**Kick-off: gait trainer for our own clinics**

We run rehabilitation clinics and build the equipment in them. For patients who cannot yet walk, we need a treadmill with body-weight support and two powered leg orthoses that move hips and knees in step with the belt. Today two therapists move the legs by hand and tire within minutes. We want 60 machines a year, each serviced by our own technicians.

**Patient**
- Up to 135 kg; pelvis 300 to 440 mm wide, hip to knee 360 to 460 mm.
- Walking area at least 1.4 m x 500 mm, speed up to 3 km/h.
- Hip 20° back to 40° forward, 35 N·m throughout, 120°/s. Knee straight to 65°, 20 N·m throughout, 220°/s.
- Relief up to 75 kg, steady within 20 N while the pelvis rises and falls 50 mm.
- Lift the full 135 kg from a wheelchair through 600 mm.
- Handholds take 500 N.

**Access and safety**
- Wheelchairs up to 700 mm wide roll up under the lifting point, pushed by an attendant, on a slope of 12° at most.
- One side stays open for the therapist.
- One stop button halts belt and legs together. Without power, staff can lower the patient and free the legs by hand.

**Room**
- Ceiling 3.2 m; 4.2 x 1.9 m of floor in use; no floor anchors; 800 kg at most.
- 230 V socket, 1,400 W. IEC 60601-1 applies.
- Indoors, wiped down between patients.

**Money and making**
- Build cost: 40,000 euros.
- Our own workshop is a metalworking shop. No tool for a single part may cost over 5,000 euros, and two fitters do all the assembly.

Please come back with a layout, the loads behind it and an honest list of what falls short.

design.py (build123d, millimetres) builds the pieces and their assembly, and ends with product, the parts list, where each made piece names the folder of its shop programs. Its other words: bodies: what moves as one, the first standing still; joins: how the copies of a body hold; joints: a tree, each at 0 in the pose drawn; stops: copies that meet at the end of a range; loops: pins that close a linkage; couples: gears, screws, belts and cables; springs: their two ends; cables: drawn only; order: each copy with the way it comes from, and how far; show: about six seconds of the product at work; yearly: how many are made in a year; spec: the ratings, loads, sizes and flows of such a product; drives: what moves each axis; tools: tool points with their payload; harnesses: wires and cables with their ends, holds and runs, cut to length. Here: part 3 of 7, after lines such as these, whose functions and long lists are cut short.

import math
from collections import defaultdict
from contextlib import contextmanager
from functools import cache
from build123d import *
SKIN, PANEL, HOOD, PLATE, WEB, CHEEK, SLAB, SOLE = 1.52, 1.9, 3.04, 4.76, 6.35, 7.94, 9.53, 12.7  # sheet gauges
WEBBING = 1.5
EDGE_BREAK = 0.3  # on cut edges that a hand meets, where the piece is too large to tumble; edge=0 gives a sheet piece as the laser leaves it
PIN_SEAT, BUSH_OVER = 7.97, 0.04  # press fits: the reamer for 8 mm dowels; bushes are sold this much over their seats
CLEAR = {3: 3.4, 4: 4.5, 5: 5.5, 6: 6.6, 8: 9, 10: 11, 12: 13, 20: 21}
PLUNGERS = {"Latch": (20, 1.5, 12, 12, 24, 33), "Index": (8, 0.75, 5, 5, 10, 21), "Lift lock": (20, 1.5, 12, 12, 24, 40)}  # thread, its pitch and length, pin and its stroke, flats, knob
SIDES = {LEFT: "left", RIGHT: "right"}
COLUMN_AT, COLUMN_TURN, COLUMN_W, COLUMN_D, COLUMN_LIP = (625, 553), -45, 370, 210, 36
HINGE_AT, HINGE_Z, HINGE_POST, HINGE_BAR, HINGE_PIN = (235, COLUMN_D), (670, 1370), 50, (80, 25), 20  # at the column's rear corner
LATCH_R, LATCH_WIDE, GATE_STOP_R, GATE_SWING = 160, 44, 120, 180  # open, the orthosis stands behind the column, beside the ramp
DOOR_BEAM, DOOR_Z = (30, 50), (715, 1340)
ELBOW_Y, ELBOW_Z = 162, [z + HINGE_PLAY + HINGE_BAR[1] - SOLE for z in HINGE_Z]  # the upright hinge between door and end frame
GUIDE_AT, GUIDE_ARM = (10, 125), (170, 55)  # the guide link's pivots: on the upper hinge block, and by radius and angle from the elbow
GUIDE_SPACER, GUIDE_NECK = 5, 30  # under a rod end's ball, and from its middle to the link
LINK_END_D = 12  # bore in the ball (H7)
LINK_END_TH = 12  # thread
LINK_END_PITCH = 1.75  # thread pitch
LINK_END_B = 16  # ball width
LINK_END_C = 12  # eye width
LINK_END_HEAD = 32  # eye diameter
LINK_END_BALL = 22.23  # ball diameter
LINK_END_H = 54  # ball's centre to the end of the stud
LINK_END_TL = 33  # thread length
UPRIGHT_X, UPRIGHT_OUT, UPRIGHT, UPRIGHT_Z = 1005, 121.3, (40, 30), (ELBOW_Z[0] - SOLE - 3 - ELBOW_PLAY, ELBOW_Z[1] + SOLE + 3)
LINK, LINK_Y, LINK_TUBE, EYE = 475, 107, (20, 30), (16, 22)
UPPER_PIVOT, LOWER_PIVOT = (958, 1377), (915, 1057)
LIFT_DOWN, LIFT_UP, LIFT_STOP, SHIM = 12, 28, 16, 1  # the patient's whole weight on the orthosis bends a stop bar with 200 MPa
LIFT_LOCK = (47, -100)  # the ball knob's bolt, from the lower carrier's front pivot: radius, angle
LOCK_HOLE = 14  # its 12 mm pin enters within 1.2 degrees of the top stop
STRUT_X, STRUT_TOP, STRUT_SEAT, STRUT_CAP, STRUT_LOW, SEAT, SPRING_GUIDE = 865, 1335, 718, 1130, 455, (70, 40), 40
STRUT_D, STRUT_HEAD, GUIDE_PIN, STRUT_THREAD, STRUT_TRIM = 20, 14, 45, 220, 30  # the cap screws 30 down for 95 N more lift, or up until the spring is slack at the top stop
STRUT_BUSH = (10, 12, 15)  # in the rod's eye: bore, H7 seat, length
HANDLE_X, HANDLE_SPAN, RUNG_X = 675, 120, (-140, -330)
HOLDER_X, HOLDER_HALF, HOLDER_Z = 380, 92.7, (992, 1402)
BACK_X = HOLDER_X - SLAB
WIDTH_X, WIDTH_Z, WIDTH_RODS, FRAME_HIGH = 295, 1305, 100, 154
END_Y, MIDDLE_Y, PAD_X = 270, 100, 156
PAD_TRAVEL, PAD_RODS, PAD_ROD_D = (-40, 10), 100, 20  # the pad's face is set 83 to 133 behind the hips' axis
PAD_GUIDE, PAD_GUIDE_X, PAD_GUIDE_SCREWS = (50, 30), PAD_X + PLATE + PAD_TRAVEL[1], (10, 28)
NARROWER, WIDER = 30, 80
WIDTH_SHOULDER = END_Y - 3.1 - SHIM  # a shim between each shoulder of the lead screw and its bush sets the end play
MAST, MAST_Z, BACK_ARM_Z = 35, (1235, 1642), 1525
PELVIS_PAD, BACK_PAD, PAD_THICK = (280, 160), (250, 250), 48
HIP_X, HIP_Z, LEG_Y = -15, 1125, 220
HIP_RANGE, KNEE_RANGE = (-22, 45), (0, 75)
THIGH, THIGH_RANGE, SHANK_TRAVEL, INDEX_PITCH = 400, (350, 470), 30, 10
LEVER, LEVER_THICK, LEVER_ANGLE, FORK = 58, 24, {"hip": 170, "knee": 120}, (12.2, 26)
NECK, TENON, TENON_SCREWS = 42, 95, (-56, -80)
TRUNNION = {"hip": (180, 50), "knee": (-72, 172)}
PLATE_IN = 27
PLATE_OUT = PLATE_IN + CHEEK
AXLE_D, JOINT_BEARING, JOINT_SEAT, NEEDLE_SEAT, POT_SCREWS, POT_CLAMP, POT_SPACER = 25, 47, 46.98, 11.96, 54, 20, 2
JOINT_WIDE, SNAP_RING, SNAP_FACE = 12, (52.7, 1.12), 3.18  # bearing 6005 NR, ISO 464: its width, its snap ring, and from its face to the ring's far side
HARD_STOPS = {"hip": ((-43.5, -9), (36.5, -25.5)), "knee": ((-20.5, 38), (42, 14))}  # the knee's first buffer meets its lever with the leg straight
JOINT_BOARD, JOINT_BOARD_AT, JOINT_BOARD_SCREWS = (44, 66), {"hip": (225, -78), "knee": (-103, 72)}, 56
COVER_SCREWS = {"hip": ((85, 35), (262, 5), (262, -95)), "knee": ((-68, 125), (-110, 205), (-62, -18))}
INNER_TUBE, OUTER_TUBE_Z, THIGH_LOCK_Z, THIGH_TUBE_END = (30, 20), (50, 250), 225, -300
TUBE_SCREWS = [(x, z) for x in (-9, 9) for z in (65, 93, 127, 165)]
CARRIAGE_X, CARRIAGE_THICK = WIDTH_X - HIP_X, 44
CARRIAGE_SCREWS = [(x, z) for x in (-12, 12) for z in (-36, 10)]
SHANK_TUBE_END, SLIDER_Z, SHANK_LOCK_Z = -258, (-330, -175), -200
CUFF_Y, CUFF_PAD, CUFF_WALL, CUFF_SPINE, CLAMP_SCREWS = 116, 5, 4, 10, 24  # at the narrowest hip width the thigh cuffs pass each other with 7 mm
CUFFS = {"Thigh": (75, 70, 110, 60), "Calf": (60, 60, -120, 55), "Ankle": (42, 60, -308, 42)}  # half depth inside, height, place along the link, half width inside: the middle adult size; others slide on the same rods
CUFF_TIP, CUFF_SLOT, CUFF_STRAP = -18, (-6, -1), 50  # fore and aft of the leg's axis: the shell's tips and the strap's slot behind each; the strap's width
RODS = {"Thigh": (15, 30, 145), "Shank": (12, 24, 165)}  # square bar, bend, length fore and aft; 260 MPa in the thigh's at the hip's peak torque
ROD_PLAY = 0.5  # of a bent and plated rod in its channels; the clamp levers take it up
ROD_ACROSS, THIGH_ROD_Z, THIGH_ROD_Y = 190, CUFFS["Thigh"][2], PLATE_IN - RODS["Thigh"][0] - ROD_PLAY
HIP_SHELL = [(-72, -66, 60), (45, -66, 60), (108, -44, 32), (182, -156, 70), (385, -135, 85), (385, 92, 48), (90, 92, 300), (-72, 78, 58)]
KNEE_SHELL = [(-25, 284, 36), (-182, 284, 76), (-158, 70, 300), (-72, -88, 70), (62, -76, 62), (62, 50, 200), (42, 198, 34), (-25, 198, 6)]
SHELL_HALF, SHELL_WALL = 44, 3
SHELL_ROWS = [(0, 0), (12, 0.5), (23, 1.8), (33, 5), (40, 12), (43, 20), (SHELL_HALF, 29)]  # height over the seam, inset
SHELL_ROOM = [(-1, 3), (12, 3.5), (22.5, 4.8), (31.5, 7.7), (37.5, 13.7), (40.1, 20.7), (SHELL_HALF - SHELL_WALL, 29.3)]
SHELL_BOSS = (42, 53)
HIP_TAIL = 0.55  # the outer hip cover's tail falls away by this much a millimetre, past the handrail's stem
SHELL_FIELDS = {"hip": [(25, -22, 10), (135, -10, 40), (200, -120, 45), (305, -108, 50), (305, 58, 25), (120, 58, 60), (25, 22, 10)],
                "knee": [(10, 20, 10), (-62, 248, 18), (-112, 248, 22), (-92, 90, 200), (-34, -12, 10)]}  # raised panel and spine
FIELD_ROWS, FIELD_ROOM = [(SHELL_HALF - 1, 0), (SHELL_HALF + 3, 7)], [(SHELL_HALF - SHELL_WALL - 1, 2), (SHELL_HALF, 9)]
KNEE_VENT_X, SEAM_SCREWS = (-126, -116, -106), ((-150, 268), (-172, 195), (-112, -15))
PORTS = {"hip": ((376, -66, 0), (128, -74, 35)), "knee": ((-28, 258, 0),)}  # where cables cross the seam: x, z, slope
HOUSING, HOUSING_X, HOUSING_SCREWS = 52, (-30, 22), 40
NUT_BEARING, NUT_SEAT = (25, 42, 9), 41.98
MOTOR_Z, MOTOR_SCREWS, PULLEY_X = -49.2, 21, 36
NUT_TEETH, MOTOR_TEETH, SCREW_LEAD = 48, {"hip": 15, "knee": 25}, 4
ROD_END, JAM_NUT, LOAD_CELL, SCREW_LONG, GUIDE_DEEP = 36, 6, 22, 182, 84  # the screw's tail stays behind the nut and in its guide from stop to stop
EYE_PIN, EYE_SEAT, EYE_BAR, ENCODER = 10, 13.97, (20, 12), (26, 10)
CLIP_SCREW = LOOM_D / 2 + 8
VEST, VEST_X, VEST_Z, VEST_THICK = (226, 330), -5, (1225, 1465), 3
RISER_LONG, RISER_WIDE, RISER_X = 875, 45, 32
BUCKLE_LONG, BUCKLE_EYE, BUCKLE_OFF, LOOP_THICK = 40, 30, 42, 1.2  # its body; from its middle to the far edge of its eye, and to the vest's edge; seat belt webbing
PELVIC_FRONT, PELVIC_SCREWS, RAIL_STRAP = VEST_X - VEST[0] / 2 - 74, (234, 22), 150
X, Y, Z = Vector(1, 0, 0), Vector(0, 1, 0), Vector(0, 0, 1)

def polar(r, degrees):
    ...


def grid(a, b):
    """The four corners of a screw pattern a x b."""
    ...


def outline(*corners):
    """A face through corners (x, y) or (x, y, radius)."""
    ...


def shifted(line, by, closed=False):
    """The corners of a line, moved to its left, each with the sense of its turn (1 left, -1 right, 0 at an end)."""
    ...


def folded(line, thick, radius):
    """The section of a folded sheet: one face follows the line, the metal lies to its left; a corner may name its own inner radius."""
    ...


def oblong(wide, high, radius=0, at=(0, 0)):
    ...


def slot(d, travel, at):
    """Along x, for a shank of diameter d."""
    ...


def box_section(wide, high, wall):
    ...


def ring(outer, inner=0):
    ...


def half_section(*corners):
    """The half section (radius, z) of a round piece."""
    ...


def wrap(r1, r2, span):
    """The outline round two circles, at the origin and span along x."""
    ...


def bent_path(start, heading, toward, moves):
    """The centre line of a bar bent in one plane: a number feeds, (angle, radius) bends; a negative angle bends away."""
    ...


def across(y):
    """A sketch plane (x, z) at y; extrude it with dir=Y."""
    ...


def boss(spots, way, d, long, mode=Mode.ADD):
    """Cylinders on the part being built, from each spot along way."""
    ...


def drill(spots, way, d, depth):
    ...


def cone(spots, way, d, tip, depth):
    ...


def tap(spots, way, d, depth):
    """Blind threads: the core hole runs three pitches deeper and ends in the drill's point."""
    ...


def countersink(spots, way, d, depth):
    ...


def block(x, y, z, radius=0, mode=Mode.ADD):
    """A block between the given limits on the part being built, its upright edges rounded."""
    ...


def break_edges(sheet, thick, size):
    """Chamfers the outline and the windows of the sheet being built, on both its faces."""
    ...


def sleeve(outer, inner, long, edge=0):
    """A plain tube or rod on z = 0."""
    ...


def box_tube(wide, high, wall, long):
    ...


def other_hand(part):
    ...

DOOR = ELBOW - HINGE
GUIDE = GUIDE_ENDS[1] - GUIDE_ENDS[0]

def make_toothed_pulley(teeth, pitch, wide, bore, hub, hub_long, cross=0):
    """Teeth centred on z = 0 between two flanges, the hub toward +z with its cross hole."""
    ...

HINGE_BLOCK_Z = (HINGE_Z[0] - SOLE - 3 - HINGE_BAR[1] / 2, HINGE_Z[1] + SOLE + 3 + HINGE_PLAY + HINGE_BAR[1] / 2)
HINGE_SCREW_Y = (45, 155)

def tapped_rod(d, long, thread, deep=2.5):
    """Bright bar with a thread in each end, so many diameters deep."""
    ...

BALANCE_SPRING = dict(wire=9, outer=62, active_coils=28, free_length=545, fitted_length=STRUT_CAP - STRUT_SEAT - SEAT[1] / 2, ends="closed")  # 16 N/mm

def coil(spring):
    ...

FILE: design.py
def make_buckle(wide, thick, long, eye=True):
    """The webbing runs along y through it, on z = 0; a sewn loop holds the eye at its -y end."""
    back = Plane.XY.offset(-VEST_THICK)
    with BuildPart() as p:
        extrude(back * oblong(wide + 10, long, 3), thick + VEST_THICK + 4)
        block((-wide / 2, wide / 2), (-long, long), (0, thick), mode=Mode.SUBTRACT)
        for k in (-1, 1):
            extrude(oblong(wide - 4, long / 4, 2, (0, k * long / 5)), thick + 4, mode=Mode.SUBTRACT)
        if eye:
            extrude(back * oblong(wide + 10, BUCKLE_EYE, 3, (0, -BUCKLE_EYE / 2)), VEST_THICK)
            extrude(back * oblong(wide + 1, 6, 0, (0, 6 - BUCKLE_EYE)), VEST_THICK, mode=Mode.SUBTRACT)
            extrude(Plane.YZ * oblong(5, VEST_THICK, 1.25, (2.5 - BUCKLE_EYE, -VEST_THICK / 2)), wide / 2 + 1, both=True)
    return p.part


def make_buckle_loop():
    """Through a buckle's eye; its two ends are sewn to the two faces of the vest."""
    crown, end = 5 - BUCKLE_EYE, -BUCKLE_OFF - 45
    with BuildPart() as p:
        extrude(Plane.YZ * folded([(-BUCKLE_OFF - 15, 0), (crown, 0), (crown, -VEST_THICK), (end, -VEST_THICK)], LOOP_THICK, 1.25), RISER_WIDE / 2, both=True)
    return p.part


# ================================================================ gate and parallelogram
GATE_STOPS = [(-LATCH_WIDE / 2 - 6.2, k * GATE_STOP_R) for k in (-1, 1)]  # shut, open


def hinge_block(latch):
    """A flat bar along the column's flank, which lies at -x; the hinge's axis is z. The upper one has a bush and a stop for the gate shut, and for it open, and the guide link's pivot"""
    foot, (wide, high) = COLUMN_W / 2 - HINGE_AT[0], HINGE_BAR
    with BuildPart() as p:
        block((foot, foot + wide), (-LATCH_R - 25, LATCH_R + 25 if latch else 30), (-high / 2, high / 2))
        chamfer(p.faces().filter_by(Axis.Y).edges(), EDGE_BREAK)
        drill([(0, 0, high / 2)], -Z, 25, high)
        tap([(foot, y - HINGE_AT[1], 0) for y in HINGE_SCREW_Y], X, 10, 23)
        if latch:
            drill([(0, k * LATCH_R, high / 2) for k in (-1, 1)], -Z, 18, high)
            drill([(*at, high / 2) for at in GATE_STOPS], -Z, 11.97, high)
            drill([(*GUIDE_AT, high / 2)], -Z, 12, high)
    return p.part


def make_lower_hinge_block():
    return hinge_block(False)


def make_upper_hinge_block():
    return hinge_block(True)


def make_hinge_post():
    return box_tube(HINGE_POST, HINGE_POST, 3, HINGE_Z[1] - HINGE_Z[0])


def make_hinge_plate():
    with BuildPart() as p:
        extrude(oblong(HINGE_POST, HINGE_POST, 4.5), SOLE)
        drill([(0, 0, 0)], Z, HINGE_PIN + 0.03, SOLE)
        drill([(HINGE_POST / 2, 0, SOLE / 2)], -X, 6, HINGE_POST / 2)
    return p.part


def make_latch_arm():
    with BuildPart() as p:
        with BuildSketch() as plan:
            Circle(36)
            add(slot(LATCH_WIDE, LATCH_R, (LATCH_R / 2, 0)))
            fillet([v for v in plan.vertices() if 0 < v.X < 36], 20)
        extrude(amount=SOLE)
        drill([(0, 0, 0)], Z, HINGE_PIN + 0.03, SOLE)
        drill([(LATCH_R, 0, 0)], Z, PLUNGERS["Latch"][0], SOLE)
    return p.part


GATE_TOP = HINGE_BLOCK_Z[1] + HINGE_BAR[1] / 2
PIN_TOP = GATE_TOP + 0.5


def gate_pin(low, post_low):
    """One ground bar through a post of the door, so that both journals lie in line. It hangs from z = 0: a screw through the post's lower plate crosses it, and a washer screwed on its top is its head"""
    with BuildPart() as p:
        boss([(0, 0, 0)], -Z, HINGE_PIN, round(PIN_TOP - low))
        tap([(0, 0, 0)], -Z, 8, 20)
        drill([(HINGE_PIN / 2, 0, post_low - SOLE / 2 - PIN_TOP)], -X, CLEAR[6], HINGE_PIN)
    return p.part


def make_hinge_pin():
    return gate_pin(HINGE_BLOCK_Z[0] - HINGE_BAR[1] / 2, HINGE_Z[0])


def make_elbow_pin():
    return gate_pin(UPRIGHT_Z[0] - SOLE, ELBOW_Z[0])


DOOR_CLIP, SILL_CLIP_Y = 220, -78


def make_door_beam():
    """Along x from the hinge's post to the elbow's."""
    with BuildPart() as p:
        extrude(Plane.YZ.offset(HINGE_POST / 2) * box_section(*DOOR_BEAM, 4), round(DOOR.length - HINGE_POST, 2), dir=X)
        drill([(DOOR_CLIP, -6, -DOOR_BEAM[1] / 2)], Z, 4, 4)
    return p.part


def make_door_panel(edge=EDGE_BREAK):
    x0, x1 = HINGE_POST / 2 + 3, DOOR.length - HINGE_POST / 2 - 3
    with BuildPart() as p:
        extrude(Plane.XZ * oblong(x1 - x0, DOOR_Z[1] - DOOR_Z[0] + 36, 3, ((x0 + x1) / 2, sum(DOOR_Z) / 2)), SKIN / 2, both=True)
        break_edges(p, SKIN, edge)
    return p.part


def make_gate_upright():
    with BuildPart() as p:
        extrude(Plane.XY.offset(UPRIGHT_Z[0]) * box_section(*UPRIGHT, 3), UPRIGHT_Z[1] - UPRIGHT_Z[0])
    return p.part


GATE_INSIDE = UPRIGHT_OUT - UPRIGHT[1]


def make_gate_head():
    return box_tube(UPRIGHT[0], 30, 3, 2 * GATE_INSIDE)


def make_gate_sill():
    with BuildPart() as p:
        add(box_tube(UPRIGHT[0], 100, 4, 2 * GATE_INSIDE))
        drill([(-UPRIGHT[0] / 2, 0, GATE_INSIDE - SILL_CLIP_Y - CLIP_SCREW)], X, 4, 4)
    return p.part


def make_gate_panel(edge=EDGE_BREAK):
    """Two close the end frame between its sill and its head."""
    low, high = STRUT_SEAT + 74, UPRIGHT_Z[1] - 8
    with BuildPart() as p:
        extrude(Plane.YZ * oblong(2 * (GATE_INSIDE + 18), high - low, 3, (0, (low + high) / 2)), SKIN / 2, both=True)
        break_edges(p, SKIN, edge)
    return p.part


def elbow_strap(reach):
    """From the elbow, which is the origin, along -y over the end frame."""
    half = HINGE_POST / 2
    return outline((-half, -reach, 4), (half, -reach, 4), (half, half, 20), (-half, half, 20))


def make_elbow_lug():
    """Under the end frame's far upright"""
    with BuildPart() as p:
        extrude(elbow_strap(ELBOW_Y - GATE_INSIDE + 5), SOLE)
        drill([(0, 0, 0)], Z, 25, SOLE)
    return p.part


def make_guide_arm(edge=EDGE_BREAK):
    """Caps the end frame, hangs it on the elbow and reaches on to the guide link: 500 N across the hips put 4.1 kN on the link"""
    reach, angle = GUIDE_ARM
    with BuildPart() as p:
        with BuildSketch():
            add(elbow_strap(ELBOW_Y + UPRIGHT_OUT + 5))
            add(Rot(0, 0, angle) * Face(wrap(32, 16, reach)))
        extrude(amount=SOLE)
        drill([(0, 0, 0)], Z, 25, SOLE)
        drill([(*polar(reach, angle), 0)], Z, 12, SOLE)
        break_edges(p, SOLE, edge)
    return p.part


def make_guide_link():
    """Steers the end frame as the door opens: the legs first draw straight back from the patient and between the posts, then swing aside. Its rod ends set the orthosis in line with the belt"""
    return tapped_rod(20, round(GUIDE.length - 2 * GUIDE_NECK, 2), 12)


def make_link_end_body():
    with BuildPart() as body:
        with Locations(Location((0, 0, 0), (90, 0, 0))):
            Cylinder(LINK_END_HEAD / 2, LINK_END_C)
        fillet(body.edges().filter_by(GeomType.CIRCLE), LINK_END_C * 0.15)
        with BuildSketch(Plane.XZ):  # half of the neck and stud, turned about z
            with BuildLine():
                Polyline((0, -LINK_END_BALL / 4 - LINK_END_HEAD / 4), (LINK_END_TH * 0.58, -LINK_END_BALL / 4 - LINK_END_HEAD / 4), (LINK_END_TH * 0.56, -LINK_END_HEAD / 2 - LINK_END_PITCH), (LINK_END_TH / 2, LINK_END_TL - LINK_END_H), (LINK_END_TH / 2, LINK_END_PITCH - LINK_END_H), (LINK_END_TH / 2 - LINK_END_PITCH * 0.7, -LINK_END_H), (0, -LINK_END_H), close=True)
            make_face()
        revolve(axis=Axis.Z)
        with Locations(Location((0, LINK_END_C / 2, 0), (90, 0, 0)), Location((0, -LINK_END_C / 2, 0), (90, 0, 0))):
            Cylinder(LINK_END_BALL * 0.35 + LINK_END_HEAD * 0.15, LINK_END_C * 0.1, mode=Mode.SUBTRACT)  # the race lies a little below the eye's faces
        Sphere(LINK_END_BALL / 2 + 0.03, mode=Mode.SUBTRACT)
    return body.part


def make_link_end_ball():
    with BuildPart() as ball:
        Sphere(LINK_END_BALL / 2)
        Box(LINK_END_BALL, LINK_END_B, LINK_END_BALL, mode=Mode.INTERSECT)
        with Locations(Location((0, 0, 0), (90, 0, 0))):
            Cylinder(LINK_END_D / 2, LINK_END_B, mode=Mode.SUBTRACT)
    return ball.part


def gusset(reach, low, high):
    """A lug with its 12 mm pivot at the origin, widening toward the gate."""
    with BuildPart() as p:
        extrude(Plane.XZ * outline((-17, -17, 15), (reach, low), (reach, high), (reach - 20, high), (-17, 15, 15)), PLATE / 2, both=True)
        drill([(0, -PLATE, 0)], Y, 12.3, 2 * PLATE)
    return p.part


def make_upper_gusset():
    return gusset(UPRIGHT_X + 10 - UPPER_PIVOT[0], -20, 16)


def make_lower_gusset():
    return gusset(UPRIGHT_X + 10 - LOWER_PIVOT[0], -20, 72)


def make_seat_gusset():
    return gusset(UPRIGHT_X - UPRIGHT[0] / 2 - STRUT_X, -24, 64)


def make_carrier_tube():
    with BuildPart() as p:
        extrude(Plane.YZ.offset(-EYE[1]) * box_section(*LINK_TUBE, 3), LINK - 2 * EYE[1], dir=-X)
    return p.part


def make_handle_tube():
    with BuildPart() as p:
        add(make_carrier_tube())
        drill([(HANDLE_X - UPPER_PIVOT[0] + k * HANDLE_SPAN / 2, 0, LINK_TUBE[1] / 2) for k in (-1, 1)], -Z, CLEAR[6], LINK_TUBE[1])
    return p.part


def make_carrier_eye():
    with BuildPart() as p:
        extrude(Plane.YZ.offset(EYE[0]) * oblong(*LINK_TUBE), sum(EYE), dir=-X)
        drill([(0, -LINK_TUBE[0] / 2, 0)], Y, 18, LINK_TUBE[0])
    return p.part


RUNG_CLIP_Y = -55


def make_carrier_rung():
    with BuildPart() as p:
        extrude(Plane.XZ * box_section(30, 30, 4), LINK_Y - LINK_TUBE[0] / 2, both=True)
        drill([(0, RUNG_CLIP_Y + CLIP_SCREW, -15)], Z, 4, 4)
    return p.part


def make_strut_lug():
    top = UPPER_PIVOT[1] - 15 - STRUT_TOP
    with BuildPart() as p:
        extrude(Plane.XZ * outline((-14, top), (-14, -14, 13), (14, -14, 13), (14, top)), PLATE / 2, both=True)
        drill([(0, -PLATE, 0)], Y, 6.4, 2 * PLATE)
    return p.part


REAR_AXLE, FRONT_AXLE = UPRIGHT_OUT + PLATE, LINK_Y + LINK_TUBE[0] / 2 + 0.3  # half lengths


def make_rear_axle():
    return tapped_rod(12, 2 * REAR_AXLE, 6)


def make_front_axle():
    return tapped_rod(12, 2 * FRONT_AXLE, 6)


def make_lift_stop():
    """Crosses the holder under or over both tubes of the lower carrier; a collar inside each cheek keeps it centred"""
    return sleeve(LIFT_STOP, 0, 2 * FRONT_AXLE)


def make_bridge_handle():
    half = HANDLE_SPAN / 2 + 7
    with BuildPart() as p:
        extrude(Plane.XZ * folded([(half, 0), (half, 50), (-half, 50), (-half, 0)], 14, 6), 9, both=True)
        drill([(k * HANDLE_SPAN / 2, 0, 0) for k in (-1, 1)], Z, 6, 14)
    return p.part


def make_lock_lug():
    """Under the lower carrier's front eye, which is the origin: its bolt enters the holder at the top of the lift"""
    (x, z), top = polar(*LIFT_LOCK), -LINK_TUBE[1] / 2
    with BuildPart() as p:
        extrude(Plane.XZ * outline((-EYE[0], top), (x - 18, z + 8, 14), (x - 18, z - 18, 16), (x + 16, z - 18, 16), (EYE[1], top)), SOLE)
        drill([(x, 0, z)], -Y, PLUNGERS["Lift lock"][0], SOLE)
    return p.part


def make_lift_lock_bolt():
    _, _, long, pin, _, knob = PLUNGERS["Lift lock"]
    with BuildPart() as p:
        with Locations((0, 0, pin + knob / 2)):
            Sphere(knob / 2)
        boss([(0, 0, pin)], Z, 18, 8)
        boss([(0, 0, pin)], -Z, pin - 0.04, long + 2 * pin)
    return p.part


def make_strut_rod():
    """Hangs down z from its pivot; threaded M20 from the top for the spring's cap."""
    long = STRUT_TOP - STRUT_LOW
    with BuildPart() as p:
        boss([(0, 0, STRUT_HEAD)], -Z, STRUT_D, long + STRUT_HEAD)
        drill([(0, -STRUT_D / 2, 0)], Y, STRUT_BUSH[1], STRUT_D)
        drill([(0, -STRUT_D / 2, GUIDE_PIN - long)], Y, PIN_SEAT, STRUT_D)
        tap([(0, 0, -long)], Z, 8, 20)
    return p.part


def make_spring_cap(bore=STRUT_D):
    """The nut that sets the balance; a tommy bar turns it."""
    loose = CLEAR[STRUT_D] / 2
    with BuildPart() as p:
        revolve(half_section((loose, -30), (20, -30), (21.5, -26), (21.5, 0), (35, 0), (35, 14), (33, 16), (21, 16), (21, 78), (19, 80), (bore / 2, 80), (bore / 2, 30), (loose, 30)), Axis.Z)
        for way in (X, Y, -X, -Y):
            drill([way * 35 + Z * 7], -way, 8, 14)
    return p.part


def make_spring_seat():
    half = SEAT[0] / 2
    with BuildPart() as p:
        extrude(oblong(SEAT[0], SEAT[0]), SEAT[1] / 2, both=True)
        drill([(0, 0, -SEAT[1] / 2)], Z, SPRING_GUIDE + 0.5, SEAT[1])
        drill([(0, -half, 0)], Y, 11.97, SEAT[0])
    return p.part


def make_spring_guide():
    """Pinned on the rod: keeps the spring from buckling, and slides in the seat."""
    with BuildPart() as p:
        extrude(ring(SPRING_GUIDE, STRUT_D + 0.2), STRUT_CAP - 30 - STRUT_TRIM - STRUT_LOW)
        drill([(0, -SPRING_GUIDE / 2, GUIDE_PIN)], Y, 8, SPRING_GUIDE)
    return p.part


def make_strut_washer():
    return sleeve(SPRING_GUIDE + 12, CLEAR[8], PLATE)


def make_balance_spring():
    return coil(BALANCE_SPRING)


# ================================================================ holder, hip frame and pads
def lift_stop(angle):
    """Where a stop bar on the holder meets the lower carrier at that lift."""
    along, aside = Vector(polar(55, -angle)), Vector(polar((LINK_TUBE[1] + LIFT_STOP) / 2, -angle - math.copysign(90, angle)))
    return tuple(Vector(LOWER_PIVOT[0] - LINK, LOWER_PIVOT[1]) + along + aside)[:2]


HOLDER_PINS = [(UPPER_PIVOT[0] - LINK, UPPER_PIVOT[1]), (LOWER_PIVOT[0] - LINK, LOWER_PIVOT[1])]

HOLDER_STOPS = [lift_stop(LIFT_UP), lift_stop(-LIFT_DOWN)]
HOLDER_SCREWS = [(y, WIDTH_Z + z) for y, z in grid(110, 100)]
MAST_SCREW_Z = (WIDTH_Z - 25, WIDTH_Z + 25)
EDGE_SCREW_Z = (-60, 0, 60)


def make_holder(edge=EDGE_BREAK):
    (low, top), rear = HOLDER_Z, HOLDER_X + 132
    with BuildPart() as p:
        extrude(Plane.XY.offset(low) * folded([(rear, HOLDER_HALF), (HOLDER_X, HOLDER_HALF), (HOLDER_X, -HOLDER_HALF), (rear, -HOLDER_HALF)], WEB, 10), top - low)
        waist = outline((rear + 1, low + 115), (HOLDER_X + 62, low + 150, 20), (HOLDER_X + 62, top - 100, 20), (rear + 1, top - 60))
        extrude(Plane.XZ * waist, HOLDER_HALF, both=True, mode=Mode.SUBTRACT)
        drill([(x, -HOLDER_HALF, z) for x, z in HOLDER_PINS], Y, 12.1, 2 * HOLDER_HALF)
        drill([(x, -HOLDER_HALF, z) for x, z in HOLDER_STOPS], Y, LIFT_STOP + 0.03, 2 * HOLDER_HALF)
        x, z = polar(LIFT_LOCK[0], LIFT_LOCK[1] - LIFT_UP)
        drill([(HOLDER_PINS[1][0] + x, -HOLDER_HALF, HOLDER_PINS[1][1] + z)], Y, LOCK_HOLE, WEB)
        drill([(HOLDER_X, y, z) for y, z in HOLDER_SCREWS], X, CLEAR[8], WEB)
        drill([(HOLDER_X, 0, z) for z in MAST_SCREW_Z], X, CLEAR[6], WEB)
        break_edges(p, WEB, edge)
    return p.part


def make_back_plate(edge=EDGE_BREAK):
    with BuildPart() as p:
        with BuildSketch(Plane.YZ):
            Rectangle(2 * (END_Y + SLAB), FRAME_HIGH)
            with Locations(*[(side * (END_Y + MIDDLE_Y) / 2, 0) for side in SIDES]):
                RectangleRounded(120, 80, 15, mode=Mode.SUBTRACT)
        extrude(amount=SLAB)
        drill([(0, y, z - WIDTH_Z) for y, z in HOLDER_SCREWS], X, 8, SLAB)
        drill([(0, 0, z - WIDTH_Z) for z in MAST_SCREW_Z], X, 6, SLAB)
        countersink([(SLAB, side * (MIDDLE_Y - SLAB / 2), z) for side in SIDES for z in EDGE_SCREW_Z], -X, 5, SLAB)
        drill([(0, side * (END_Y + SLAB / 2), z) for side in SIDES for z in EDGE_SCREW_Z], X, CLEAR[5], SLAB)
        break_edges(p, SLAB, edge)
    return p.part


def make_end_plate():
    """The lead screw's axis is y."""
    back, half = BACK_X - WIDTH_X, FRAME_HIGH / 2
    with BuildPart() as p:
        extrude(Plane.XZ * outline((back, -half), (back, half), (-30, half, 10), (-30, -half, 10)), SLAB / 2, both=True)
        drill([(0, -SLAB, 0)], Y, 18, 2 * SLAB)
        drill([(0, -SLAB, k * WIDTH_RODS / 2) for k in (-1, 1)], Y, CLEAR[8], 2 * SLAB)
        tap([(back, 0, z) for z in EDGE_SCREW_Z], -X, 5, 13)
    return p.part


def make_middle_plate():
    back, front, half = BACK_X - WIDTH_X, PAD_GUIDE_X - WIDTH_X, FRAME_HIGH / 2
    with BuildPart() as p:
        extrude(Plane.XZ * outline((back, -half), (back, half), (-30, half, 20), (front, 45), (front, -45), (-30, -half, 20)), SLAB / 2, both=True)
        drill([(0, -SLAB, k * WIDTH_RODS / 2) for k in (-1, 1)], Y, 20.4, 2 * SLAB)
        drill([(0, -SLAB, 0)], Y, 27, 2 * SLAB)
        drill([(-58, -SLAB, 0)], Y, 56, 2 * SLAB)
        tap([(back, 0, z) for z in EDGE_SCREW_Z], -X, 5, 13)
        drill([(front + x, -SLAB, 0) for x in PAD_GUIDE_SCREWS], Y, CLEAR[6], 2 * SLAB)
    return p.part


def make_width_rod():
    return tapped_rod(20, 2 * END_Y, 8)


def make_width_screw():
    """Tr16 x 4, right-handed on one half and left-handed on the other; the handwheel's journal points along z."""
    shoulder = WIDTH_SHOULDER
    with BuildPart() as p:
        revolve(half_section((0, -END_Y - 10), (6, -END_Y - 10), (6, -shoulder), (8, -shoulder), (8, shoulder), (6, shoulder), (6, END_Y + 72), (0, END_Y + 72)), Axis.Z)
    return p.part


def make_width_nut():
    return sleeve(25.06, 16.1, 40, 0.5)


CARRIAGE_Y = (MIDDLE_Y + NARROWER - LEG_Y, END_Y - WIDER - LEG_Y)


def make_hip_carriage():
    """y points outward from the leg's middle plane, z = 0 is the hip's height."""
    (inner, outer), middle = CARRIAGE_Y, WIDTH_Z - HIP_Z
    top = middle + WIDTH_RODS / 2 + 22
    with BuildPart() as p:
        extrude(Plane.YZ * outline((-PLATE_IN, -50, 3), (PLATE_IN, -50, 3), (PLATE_IN, 84, 30), (outer, 84, 10), (outer, top, 3), (inner, top, 3), (inner, 38, 30), (-PLATE_IN, 38, 10)), CARRIAGE_THICK / 2, both=True)
        drill([(0, inner, middle + k * WIDTH_RODS / 2) for k in (-1, 0, 1)], Y, 25, outer - inner)
        for side in SIDES:
            tap([(x, side * PLATE_IN, z) for x, z in CARRIAGE_SCREWS], -Y * side, 6, 15)
    return p.part


def pad(wide, high):
    with BuildPart() as p:
        extrude(oblong(wide, high, 35), PAD_THICK)
        fillet(p.edges().group_by(Axis.Z)[-1], 12)
    return p.part


def make_pelvis_pad():
    return pad(*PELVIS_PAD)


def make_back_pad():
    return pad(*BACK_PAD)


def make_pelvis_plate():
    with BuildPart() as p:
        extrude(oblong(PELVIS_PAD[0] - 10, PELVIS_PAD[1] - 10, 30), PLATE)
        countersink([(side * PAD_RODS / 2, 0, PLATE) for side in SIDES], -Z, 6, PLATE)
        drill([(*at, 0) for at in grid(*PELVIC_SCREWS)], Z, 6, PLATE)
    return p.part


PAD_ROD_LONG, PAD_LOCK = PAD_GUIDE[0] + PAD_TRAVEL[1] - PAD_TRAVEL[0], (PAD_GUIDE[0] / 2, -PAD_RODS / 2, PAD_ROD_D / 2 + 5.5)


def make_pad_guide():
    """Between the middle plates, its front on x = 0: the pelvis plate's rods slide in it under an index bolt"""
    half, top = MIDDLE_Y - SLAB, PAD_LOCK[2]
    with BuildPart() as p:
        block((0, PAD_GUIDE[0]), (-half, half), (top - PAD_GUIDE[1], top))
        drill([(0, side * PAD_RODS / 2, 0) for side in SIDES], X, PAD_ROD_D + 0.03, PAD_GUIDE[0])
        drill([PAD_LOCK], -Z, PLUNGERS["Index"][0], top)
        for side in SIDES:
            tap([(x, side * half, 0) for x in PAD_GUIDE_SCREWS], -Y * side, 6, 13)
    return p.part


def make_pad_rod():
    """From the pelvis plate back along z, its index holes toward x"""
    with BuildPart() as p:
        extrude(ring(PAD_ROD_D), PAD_ROD_LONG)
        tap([(0, 0, 0)], Z, 6, 13)
        tap([(0, 0, PAD_ROD_LONG)], -Z, 8, 16)
        drill([(PAD_ROD_D / 2, 0, PAD_TRAVEL[1] + PAD_LOCK[0] - step) for step in range(PAD_TRAVEL[0], PAD_TRAVEL[1] + 1, INDEX_PITCH)], -X, 5.1, PAD_ROD_D)
    return p.part


def make_back_pad_plate():
    """300 N on its upper third bend it with 90 MPa at the stem's weld."""
    with BuildPart() as p:
        extrude(oblong(BACK_PAD[0] - 10, BACK_PAD[1] - 10, 30), PLATE)
    return p.part


def make_mast():
    with BuildPart() as p:
        extrude(Plane.XY.offset(MAST_Z[0]) * box_section(MAST, MAST, 3), MAST_Z[1] - MAST_Z[0])
        drill([(-MAST / 2, 0, z) for z in MAST_SCREW_Z], X, CLEAR[6], 3)
        drill([(MAST / 2, 0, z) for z in MAST_SCREW_Z], -X, 11, 3)
    return p.part


def make_mast_slider():
    with BuildPart() as p:
        extrude(box_section(MAST + 7, MAST + 7, 3.3), 28, both=True)
        drill([(MAST / 2 + 3.5, 0, 0)], -X, CLEAR[6], 3.3)
    return p.part


def make_back_arm():
    with BuildPart() as p:
        extrude(ring(28, 20.4), 130)
        drill([(14, 0, 112)], -X, CLEAR[6], 6)
    return p.part


def make_back_stem():
    return sleeve(20, 16, 170)


# ================================================================ actuator, the same at hips and knees
def make_nut_housing():
    (rear, front), (_, seat, wide) = HOUSING_X, NUT_BEARING
    with BuildPart() as p:
        extrude(Plane.YZ.offset(rear) * oblong(HOUSING, HOUSING, 4), front - rear, dir=X)
        drill([(rear, 0, 0)], X, seat - 5, front - rear)
        drill([(front, 0, 0)], -X, NUT_SEAT, wide)
        drill([(rear, 0, 0)], X, NUT_SEAT, wide - front - rear)
        cone([(front, 0, 0)], -X, NUT_SEAT + 0.8, NUT_SEAT, 0.4)
        cone([(rear, 0, 0)], X, NUT_SEAT + 0.8, NUT_SEAT, 0.4)
        drill([(0, -HOUSING / 2, 0)], Y, PIN_SEAT, HOUSING)
        tap([(front, y, z) for y, z in grid(HOUSING_SCREWS, HOUSING_SCREWS)], -X, 4, 10)
    return p.part


def make_guide_cylinder():
    """Pressed into the housing behind the bearing; the screw's tail runs in it."""
    seat = NUT_SEAT / 2 + 0.03
    with BuildPart() as p:
        revolve(half_section((18, 0), (seat - 0.5, 0), (seat, 1), (seat, 11), (10, 11), (10, GUIDE_DEEP - 1), (9, GUIDE_DEEP), (6.25, GUIDE_DEEP), (6.25, 6.75), (7, 6), (18, 6)), Axis.Z)
    return p.part


def make_motor_plate():
    """The motor shifts 0.75 mm either way in its wide holes to tension the belt."""
    half = HOUSING / 2
    with BuildPart() as p:
        extrude(Plane.YZ * outline((half, half, 4), (-half, half, 4), (-half, -half, 4), (-19, MOTOR_Z - 20, 12), (19, MOTOR_Z - 20, 12), (half, -half, 4)), PLATE, dir=X)
        drill([(0, 0, 0)], X, NUT_BEARING[1] - 5, PLATE)
        drill([(0, 0, MOTOR_Z)], X, 16.5, PLATE)
        drill([(0, y, z) for y, z in grid(HOUSING_SCREWS, HOUSING_SCREWS)], X, CLEAR[4], PLATE)
        drill([(0, y, MOTOR_Z + z) for y, z in grid(MOTOR_SCREWS, MOTOR_SCREWS)], X, CLEAR[4], PLATE)
    return p.part


def make_leg_motor():
    with BuildPart() as p:
        revolve(half_section((0, -71 - ENCODER[1]), (ENCODER[0] / 2, -71 - ENCODER[1]), (ENCODER[0] / 2, -71), (19, -71), (20, -70), (20, 0), (7.5, 0), (7.5, 2), (3.03, 2), (3.03, -30), (0, -30)), Axis.Z)
        drill([(*at, 0) for at in grid(MOTOR_SCREWS, MOTOR_SCREWS)], -Z, 3, 7)
    return p.part


def make_leg_motor_shaft():
    with BuildPart() as p:
        boss([(0, 0, -30)], Z, 6, 57)
        block((2.5, 4), (-3, 3), (12, 27), mode=Mode.SUBTRACT)
    return p.part


def make_ball_nut():
    """Its body is the journal of both bearings, with a flat for the pulley and a thread for the lock nut."""
    front, r = HOUSING_X[1], NUT_BEARING[0] / 2
    with BuildPart() as p:
        revolve(half_section((6.05, -front - 4), (15.5, -front - 4), (15.5, -front), (r, -front), (r, PULLEY_X + 14), (6.05, PULLEY_X + 14)), Axis.Z)
        block((r - 1, r + 1), (-8, 8), (front, PULLEY_X + 14), mode=Mode.SUBTRACT)
    return p.part


def make_nut_pulley():
    r = NUT_BEARING[0] / 2
    with BuildPart() as p:
        add(make_toothed_pulley(NUT_TEETH, 3, 10, 2 * r + 0.04, 31, PULLEY_X - 6 - HOUSING_X[1]))
        block((r - 0.97, r + 1), (-6, 6), (-6, 12))
    return p.part


def make_slotted_nut():
    with BuildPart() as p:
        extrude(ring(38, NUT_BEARING[0]), 7)
        with PolarLocations(19, 4):
            Box(4, 5, 14, mode=Mode.SUBTRACT)
    return p.part


def make_ball_screw():
    with BuildPart() as p:
        revolve(half_section((0, -SCREW_LONG), (6, -SCREW_LONG), (6, 0), (4, 0), (4, 10), (0, 10)), Axis.Z)
    return p.part


def make_load_cell():
    with BuildPart() as p:
        revolve(half_section((4, 0), (12, 0), (13, 1), (13, LOAD_CELL - 5), (8, LOAD_CELL), (4, LOAD_CELL), (4, LOAD_CELL + JAM_NUT + 13), (0, LOAD_CELL + JAM_NUT + 13), (0, 12), (4, 12)), Axis.Z)
    return p.part


def make_screw_eye():
    """The rod end: rigid, on a needle bearing between the cheeks of the lever's fork, so that it keeps the screw from turning."""
    wide, thick = EYE_BAR
    with BuildPart() as p:
        extrude(Plane.XZ * outline((-wide / 2, -ROD_END), (wide / 2, -ROD_END), (wide / 2, wide / 2, wide / 2), (-wide / 2, wide / 2, wide / 2)), thick / 2, both=True)
        drill([(0, -thick / 2, 0)], Y, EYE_SEAT, thick)
        tap([(0, 0, -ROD_END)], Z, 8, 16)
    return p.part


# ================================================================ hip and knee joints
def lever_eye(joint):
    """The rod end's pin in the link's frame: LEVER_ANGLE from the tube, round the front."""
    return polar(LEVER, 270 - LEVER_ANGLE[joint])


def joint_lever(joint):
    """Hub, fork for the rod end, and a tenon for the leg tube"""
    turn, (wide, thick) = 270 - LEVER_ANGLE[joint], INNER_TUBE
    with BuildPart() as p:
        with BuildSketch(Plane.XZ) as side:
            add(Rot(0, 0, turn) * Face(wrap(20, 11, LEVER)))
            add(oblong(wide, NECK, 0, (0, -NECK / 2)))
            fillet([v for v in side.vertices() if abs(abs(v.X) - wide / 2) < 0.01 and -NECK < v.Y < -1], 8)
        extrude(amount=LEVER_THICK / 2, both=True)
        block((3.1 - wide / 2, wide / 2 - 3.1), (3.1 - thick / 2, thick / 2 - 3.1), (-TENON, -NECK), 2)
        extrude(Plane.XZ * Rot(0, 0, turn) * oblong(2 * FORK[1], 50, 0, (LEVER, 0)), FORK[0] / 2, both=True, mode=Mode.SUBTRACT)
        drill([(0, -LEVER_THICK / 2, 0)], Y, AXLE_D + 0.02, LEVER_THICK)
        drill([(lever_eye(joint)[0], -LEVER_THICK / 2, lever_eye(joint)[1])], Y, EYE_PIN - 0.03, LEVER_THICK)
        drill([(0, -thick / 2, z) for z in TENON_SCREWS], Y, 5, thick)
        drill([(0, 0, 0)], X, 5, 21)
    return p.part


def make_hip_lever():
    return joint_lever("hip")


def make_knee_lever():
    return joint_lever("knee")


def make_joint_axle():
    """A set screw holds the potentiometer's shaft in its bore."""
    r, half = AXLE_D / 2 + 0.005, PLATE_IN - SNAP_FACE + JOINT_WIDE - 0.5  # k6
    with BuildPart() as p:
        revolve(half_section((3, -half), (r - 0.5, -half), (r, 0.5 - half), (r, half - 0.5), (r - 0.5, half), (3, half)), Axis.Z)
        drill([(0, 0, POT_CLAMP)], X, 3, AXLE_D)
    return p.part


def make_joint_spacer():
    with BuildPart() as p:
        extrude(ring(30, AXLE_D + 0.1), PLATE_IN - SNAP_FACE - LEVER_THICK / 2)
        drill([(0, 0, POT_CLAMP - LEVER_THICK / 2)], X, 4, AXLE_D)
    return p.part


def make_joint_bearing():
    """The outer ring; its snap ring stands on z = 0, the plate's inner face."""
    with BuildPart() as p:
        extrude(Plane.XY.offset(SNAP_FACE - JOINT_WIDE) * ring(JOINT_BEARING, 36.1), JOINT_WIDE)
        extrude(ring(SNAP_RING[0], JOINT_BEARING), SNAP_RING[1])
    return p.part


def make_stop_pin():
    return tapped_rod(12, 2 * PLATE_IN, 5)


def make_stop_sleeve():
    return sleeve(16, 11.6, 30)


def make_potentiometer():
    with BuildPart() as p:
        extrude(ring(28), 12)
        extrude(oblong(POT_SCREWS + 9, 10, 4.5), 3)
        drill([(0, 0, 0)], Z, 6.04, 8)
        drill([(k * POT_SCREWS / 2, 0, 0) for k in (-1, 1)], Z, CLEAR[3], 3)
    return p.part


def make_potentiometer_shaft():
    return sleeve(5.98, 0, 27)


def board_screws(joint):
    x, z = JOINT_BOARD_AT[joint]
    return [(x, z + k * JOINT_BOARD_SCREWS / 2) for k in (-1, 1)]


PLATE_OUTLINE = {"hip": [(-54, -42, 30), (60, -42, 20), (110, -14, 40), (150, -30, 30), (200, -120, 14), (278, -120, 14), (292, -50, 10), (336, -50, 8), (336, 26, 8), (255, 26, 30), (205, 70, 20), (150, 70, 40), (-54, 40, 34)],
                 "knee": [(50, -30, 26), (50, 40, 12), (22, 62, 20), (22, 182, 8), (-45, 182, 10), (-66, 268, 8), (-112, 268, 20), (-158, 215, 30), (-153, 140, 30), (-141, 93, 4), (-84, 93, 8), (-84, 51, 8), (-134, 51, 4), (-78, -38, 20)]}
PLATE_WINDOW = {"hip": [(55, 0, 6), (150, 0, 6), (150, 44, 8), (110, 40, 8), (92, 20, 6), (55, 20, 6)], "knee": [(-32, 55, 8), (-32, 150, 8), (-54, 150, 8), (-58, 108, 6), (-72, 98, 6), (-72, 10, 8), (-45, 10, 8)]}
PLATE_SCREWS = {"hip": (6, [(CARRIAGE_X + x, z) for x, z in CARRIAGE_SCREWS]), "knee": (5, TUBE_SCREWS)}


@cache
def drive_plate(joint):
    """One of the two plates that carry a joint and its actuator: inner face on y = 0, countersinks toward +y"""
    outside = lambda spots: [(x, CHEEK, z) for x, z in spots]
    with BuildPart() as p:
        with BuildSketch(Plane.XZ):
            add(outline(*PLATE_OUTLINE[joint]))
            add(outline(*PLATE_WINDOW[joint]), mode=Mode.SUBTRACT)
            if joint == "hip":
                add(oblong(38, 42, 8, JOINT_BOARD_AT[joint]), mode=Mode.SUBTRACT)
        extrude(amount=-CHEEK)
        drill(outside([(0, 0)]), -Y, JOINT_SEAT, CHEEK)
        drill(outside([TRUNNION[joint]]), -Y, NEEDLE_SEAT, CHEEK)
        drill(outside([(0, k * POT_SCREWS / 2) for k in (-1, 1)] + board_screws(joint)), -Y, 3, CHEEK)
        drill(outside(COVER_SCREWS[joint]), -Y, 4, CHEEK)
        if joint == "knee":
            drill(outside([(0, THIGH_ROD_Z)]), -Y, 8, CHEEK)
        countersink(outside(HARD_STOPS[joint]), -Y, 5, CHEEK)
        countersink(outside(PLATE_SCREWS[joint][1]), -Y, PLATE_SCREWS[joint][0], CHEEK)
    return p.part


def make_hip_plate_right():
    return drive_plate("hip")


def make_hip_plate_left():
    return other_hand(drive_plate("hip"))


def make_knee_plate_right():
    return drive_plate("knee")


def make_knee_plate_left():
    return other_hand(drive_plate("knee"))


def make_joint_board():
    with BuildPart() as p:
        extrude(oblong(*JOINT_BOARD), 1.6)
        drill([(0, k * JOINT_BOARD_SCREWS / 2, 0) for k in (-1, 1)], Z, 3.2, 1.6)
    return p.part


# ================================================================ drive covers
def shell_sections(corners, rows, tail=0):
    """The cover's outline, drawn in by each row's inset at that row's height, and its rear end by the tail's slope."""
    rear, sections = max(c[0] for c in corners), []
    for y, inset in rows:
        line = [(x - tail * y * (x == rear), z) for x, z, _ in corners]
        sections.append(across(y) * outline(*[(x, z, max(c[2] - turn * inset, 4)) for c, (x, z, turn) in zip(corners, shifted(line, inset, True))]))
    return sections


def seam_places():
    """On the knee cover's seam, where a screw holds it to a tongue of its liner: z points out of the wall."""
    seam = outline(*KNEE_SHELL).outer_wire()
    spots = [seam.distance_to_with_closest_points(Vector(at))[1] for at in SEAM_SCREWS]
    normals = [seam.tangent_at(at).cross(Z) for at in spots]
    return [Plane((at.X, 0, at.Y), Y, (out.X, 0, out.Y)) for at, out in zip(spots, normals)]


def swing_slot(first, last):
    """The room that a leg tube sweeps between two angles, counted forward from straight down."""
    a, b = -90 - first, -90 - last
    near, far = Vector(polar(19, a + 90)), Vector(polar(19, b - 90))
    return outline(*[tuple(v)[:2] for v in (near, near + Vector(polar(125, a)), Vector(polar(150, (a + b) / 2)), far + Vector(polar(125, b)), far)])


@cache
def drive_cover(joint, outer):
    """A half shell that rises toward +y from the seam; the outer one has a round boss over the potentiometer."""
    corners, (r, top) = HIP_SHELL if joint == "hip" else KNEE_SHELL, SHELL_BOSS
    swing, tail = (HIP_RANGE, HIP_TAIL * outer) if joint == "hip" else ((-KNEE_RANGE[1], -KNEE_RANGE[0]), 0)
    with BuildPart() as p:
        loft(shell_sections(corners, SHELL_ROWS, tail))
        if outer:
            loft(shell_sections(SHELL_FIELDS[joint], FIELD_ROWS))
            revolve(outline((0, 30), (r + 8, 30), (r - 2, top, 7), (0, top)), Axis.Y)
        loft(shell_sections(corners, SHELL_ROOM, tail), mode=Mode.SUBTRACT)
        if outer:
            loft(shell_sections(SHELL_FIELDS[joint], FIELD_ROOM), mode=Mode.SUBTRACT)
            revolve(outline((0, 29), (r + 5, 29), (r - 4, top - SHELL_WALL, 4), (0, top - SHELL_WALL)), Axis.Y, mode=Mode.SUBTRACT)
        boss([(x, PLATE_OUT, z) for x, z in COVER_SCREWS[joint]], Y, 15, SHELL_HALF - PLATE_OUT + (3 if outer else -1))
        drill([(x, PLATE_OUT, z) for x, z in COVER_SCREWS[joint]], Y, CLEAR[4], 12)
        drill([(x, SHELL_HALF, z) for x, z in COVER_SCREWS[joint]], Y, 10, 4)
        extrude(Plane.XZ * swing_slot(*swing), 15, both=True, mode=Mode.SUBTRACT)
        if joint == "knee":
            block((-21.5, 21.5), (-PLATE_IN - 1, PLATE_IN + 1), (180, 215), mode=Mode.SUBTRACT)
            for wall in seam_places():
                if outer:
                    drill([wall.origin + Y * 5], wall.z_dir, 7, 2)
                else:
                    extrude(wall.offset(-2) * oblong(8, 12, 0, (4, 0)), -2)
                    extrude(wall.offset(-SHELL_WALL - 0.8) * oblong(18, 12, 2, (-1, 0)), -6)
                drill([wall.origin + Y * (5 if outer else -5)], -wall.z_dir, CLEAR[3] if outer else 2.4, 10)
            if outer:
                extrude(Plane.YZ.offset(30) * oblong(17, 17, 1, (THIGH_ROD_Y + RODS["Thigh"][0] / 2, THIGH_ROD_Z)), 40, mode=Mode.SUBTRACT)
                drill([(0, PLATE_OUT, THIGH_ROD_Z)], Y, 10, 15)
                for x in KNEE_VENT_X:
                    block((x - 1.5, x + 1.5), (10, 30), (266, 290), mode=Mode.SUBTRACT)
        elif not outer:
            block((CARRIAGE_X - 24, CARRIAGE_X + 24), (-1, 60), (25, 110), mode=Mode.SUBTRACT)
        for x, z, slope in PORTS[joint] if outer else ():
            extrude(Pos(x, 0, z) * Rot(0, -slope, 0) * Plane.YZ.location * oblong(50, 14, 6), 14, both=True, mode=Mode.SUBTRACT)
    return p.part


def make_right_hip_cover():
    return drive_cover("hip", True)


def make_left_hip_cover():
    return other_hand(drive_cover("hip", True))


def make_left_hip_liner():
    return drive_cover("hip", False)


def make_right_hip_liner():
    return other_hand(drive_cover("hip", False))


def make_right_knee_cover():
    return drive_cover("knee", True)


def make_left_knee_cover():
    return other_hand(drive_cover("knee", True))


def make_left_knee_liner():
    return drive_cover("knee", False)


def make_right_knee_liner():
    return other_hand(drive_cover("knee", False))


# ================================================================ leg tubes, cuffs and foot lifters
THIGH_INDEX = (THIGH_LOCK_Z - THIGH_RANGE[1], THIGH_LOCK_Z - THIGH_RANGE[0])
SHANK_INDEX = (SHANK_LOCK_Z - SHANK_TRAVEL, SHANK_LOCK_Z + SHANK_TRAVEL)
STOP_DOWEL, STOP_PROUD = 5, 2


def inner_tube(end, index):
    """A closed section, for the cuff twists it. Index holes in the rear wall; below the last, a dowel stands out in front and limits the travel."""
    wide, thick = INNER_TUBE
    with BuildPart() as p:
        extrude(Plane.XY.offset(end) * box_section(wide, thick, 3), -NECK - end)
        drill([(0, -thick / 2, z) for z in TENON_SCREWS], Y, CLEAR[5], thick)
        drill([(wide / 2, 0, z) for z in range(index[0], index[1] + 1, INDEX_PITCH)], -X, 5.1, 3)
        drill([(wide / 2, 0, index[0] - INDEX_PITCH)], -X, STOP_DOWEL - 0.03, wide)
    return p.part


def clamp_screws(cuff):
    return [CUFFS[cuff][2] + k * CLAMP_SCREWS / 2 for k in (-1, 1)]


def make_thigh_tube():
    return inner_tube(THIGH_TUBE_END, THIGH_INDEX)


def make_shank_tube():
    with BuildPart() as p:
        add(inner_tube(SHANK_TUBE_END, SHANK_INDEX))
        drill([(0, -INNER_TUBE[1] / 2, z) for z in clamp_screws("Calf")], Y, CLEAR[5], INNER_TUBE[1])
    return p.part


SLIDE_VOID = (INNER_TUBE[0] + 0.4, INNER_TUBE[1] + 0.4)
KEYWAY = (SLIDE_VOID[0] / 2 + STOP_PROUD + 0.1, STOP_DOWEL / 2 + 0.5)  # for the tube's dowel
BORE_HALF = [(SLIDE_VOID[0] / 2, SLIDE_VOID[1] / 2), (-SLIDE_VOID[0] / 2, SLIDE_VOID[1] / 2), (-SLIDE_VOID[0] / 2, KEYWAY[1]), (-KEYWAY[0], KEYWAY[1])]
SLIDE_BORE = BORE_HALF + [(x, -y) for x, y in BORE_HALF[::-1]]
SLIDER_FACE, GIB_SCREWS = 20.5, (-15, 15)  # the gib screws bear between the index holes
THIGH_SLIDER, SIDE_VOID, SIDE_VOID_Y, SHANK_SLIDER = (2 * SLIDER_FACE, 2 * PLATE_IN), (SLIDE_VOID[0], 6), 16.5, (2 * SLIDER_FACE, 26)


def stop_screws(z, index):
    """Where the dowel meets the upper and the lower stop screw of an outer tube whose index bolt is at z."""
    return z - INDEX_PITCH + STOP_DOWEL, z - INDEX_PITCH - STOP_DOWEL - (index[1] - index[0])


def lock_threads(z, index):
    """Index bolt and gib screws at the back of an outer tube, two stop screws into the keyway at its front."""
    drill([(SLIDER_FACE, 0, z)], -X, PLUNGERS["Index"][0], 6)
    drill([(SLIDER_FACE, 0, z + up) for up in GIB_SCREWS], -X, 5, 6)
    drill([(-SLIDER_FACE, 0, at) for at in stop_screws(z, index)], X, 5, 4)


def make_thigh_slider():
    """The knee plate closes a channel across it for the cuff's rod, which cocks and locks there under the cuff's load; one on each face, for either leg."""
    (low, top), channel = OUTER_TUBE_Z, PLATE_IN - THIGH_ROD_Y
    with BuildPart() as p:
        with BuildSketch(Plane.XY.offset(low)):
            Rectangle(*THIGH_SLIDER)
            add(outline(*SLIDE_BORE), mode=Mode.SUBTRACT)
            with Locations((0, -SIDE_VOID_Y), (0, SIDE_VOID_Y)):
                Rectangle(*SIDE_VOID, mode=Mode.SUBTRACT)
        extrude(amount=top - low)
        for side in SIDES:
            drill([(x, side * PLATE_IN, z) for x, z in TUBE_SCREWS], -Y * side, 5, 9)
            extrude(across(side * THIGH_ROD_Y) * oblong(THIGH_SLIDER[0], channel, 0, (0, THIGH_ROD_Z)), channel, dir=Y * side, mode=Mode.SUBTRACT)
        lock_threads(THIGH_LOCK_Z, THIGH_INDEX)
    return p.part


def make_shank_slider():
    low, top = SLIDER_Z
    with BuildPart() as p:
        with BuildSketch(Plane.XY.offset(low)):
            Rectangle(*SHANK_SLIDER)
            add(outline(*SLIDE_BORE), mode=Mode.SUBTRACT)
        extrude(amount=top - low)
        drill([(0, -13, z) for z in clamp_screws("Ankle")], Y, CLEAR[5], SHANK_SLIDER[1])
        lock_threads(SHANK_LOCK_Z, SHANK_INDEX)
    return p.part


CLAMP_CHANNEL = RODS["Shank"][0] + ROD_PLAY


def make_cuff_clamp():
    """Its foot lies on z = 0; the cuff's square rod slides through it along x."""
    with BuildPart() as p:
        extrude(oblong(40, 36), 25)
        extrude(oblong(40, CLAMP_CHANNEL), CLAMP_CHANNEL, mode=Mode.SUBTRACT)
        drill([(0, k * CLAMP_SCREWS / 2, 25) for k in (-1, 1)], -Z, CLEAR[5], 25)
        drill([(0, k * CLAMP_SCREWS / 2, 25) for k in (-1, 1)], -Z, 9.5, 7)
        drill([(8, 0, 25)], -Z, 6, 15)
    return p.part


def rod_moves(link):
    _, bend, long = RODS[link]
    return [long - bend, (90, bend), ROD_ACROSS - bend]


def cuff_rod(link):
    """Runs back along x to the origin, then across along y behind the leg."""
    bar, _, long = RODS[link]
    with BuildPart() as p:
        sweep(Plane.YZ.offset(-long) * oblong(bar, bar), bent_path((-long, 0, 0), X, Y, rod_moves(link)))
    return p.part


def make_thigh_rod():
    return cuff_rod("Thigh")


def make_shank_rod():
    return cuff_rod("Shank")


def rod_bar(cuff):
    return RODS["Thigh" if cuff == "Thigh" else "Shank"][0]


def make_cuff_nut():
    with BuildPart() as p:
        extrude(Plane.YZ * oblong(12, 20), 6, dir=X)
        drill([(0, 0, 0)], X, 6, 6)
    return p.part


def cuff_back(cuff):
    """From the leg's axis back to the cuff's rod."""
    return CUFFS[cuff][0] + CUFF_PAD + CUFF_SPINE + 10


def cuff_shell(cuff):
    """Half oval behind the leg, with a block that slides on the rod; each tip is a bar for the strap."""
    deep, high, _, wide = CUFFS[cuff]
    r, half, rod, bar = deep + CUFF_PAD, wide + CUFF_PAD, cuff_back(cuff), rod_bar(cuff)
    side, back = half + CUFF_WALL, r + CUFF_SPINE
    with BuildPart() as p:
        extrude(outline((CUFF_TIP, -side), (back, -side, side - 8), (back, side, side - 8), (CUFF_TIP, side), (CUFF_TIP, half), (r, half, half - 8), (r, -half, half - 8), (CUFF_TIP, -half)), high / 2, both=True)
        fillet(p.edges().filter_by(Axis.Y).group_by(Axis.X)[0], 5)
        block(CUFF_SLOT, (-side, side), (-CUFF_STRAP / 2 - 0.5, CUFF_STRAP / 2 + 0.5), mode=Mode.SUBTRACT)
        fillet([e for e in p.edges().filter_by(Axis.Z) if abs(e.center().X - CUFF_SLOT[0]) < 0.01], WEBBING)
        block((back - 6, rod + bar / 2 + 12), (-18, 18), (-15, 15), 4)
        extrude(Plane.XZ * oblong(bar + ROD_PLAY, bar + ROD_PLAY, 0, (rod + ROD_PLAY / 2, 0)), 18, both=True, mode=Mode.SUBTRACT)
        block((rod, rod + bar / 2 + 6.5), (-6.2, 6.2), (-10, 15), mode=Mode.SUBTRACT)  # the lever's nut drops in from above
        drill([(rod, 0, 0)], X, CLEAR[6], bar / 2 + 12)
    return p.part


def cuff_pad(cuff):
    deep, high, _, wide = CUFFS[cuff]
    r, half = deep + CUFF_PAD, wide + CUFF_PAD
    with BuildPart() as p:
        extrude(folded([(CUFF_SLOT[1], -half), (r, -half), (r, half), (CUFF_SLOT[1], half)], CUFF_PAD, wide - 8), high / 2 + 4, both=True)
    return p.part
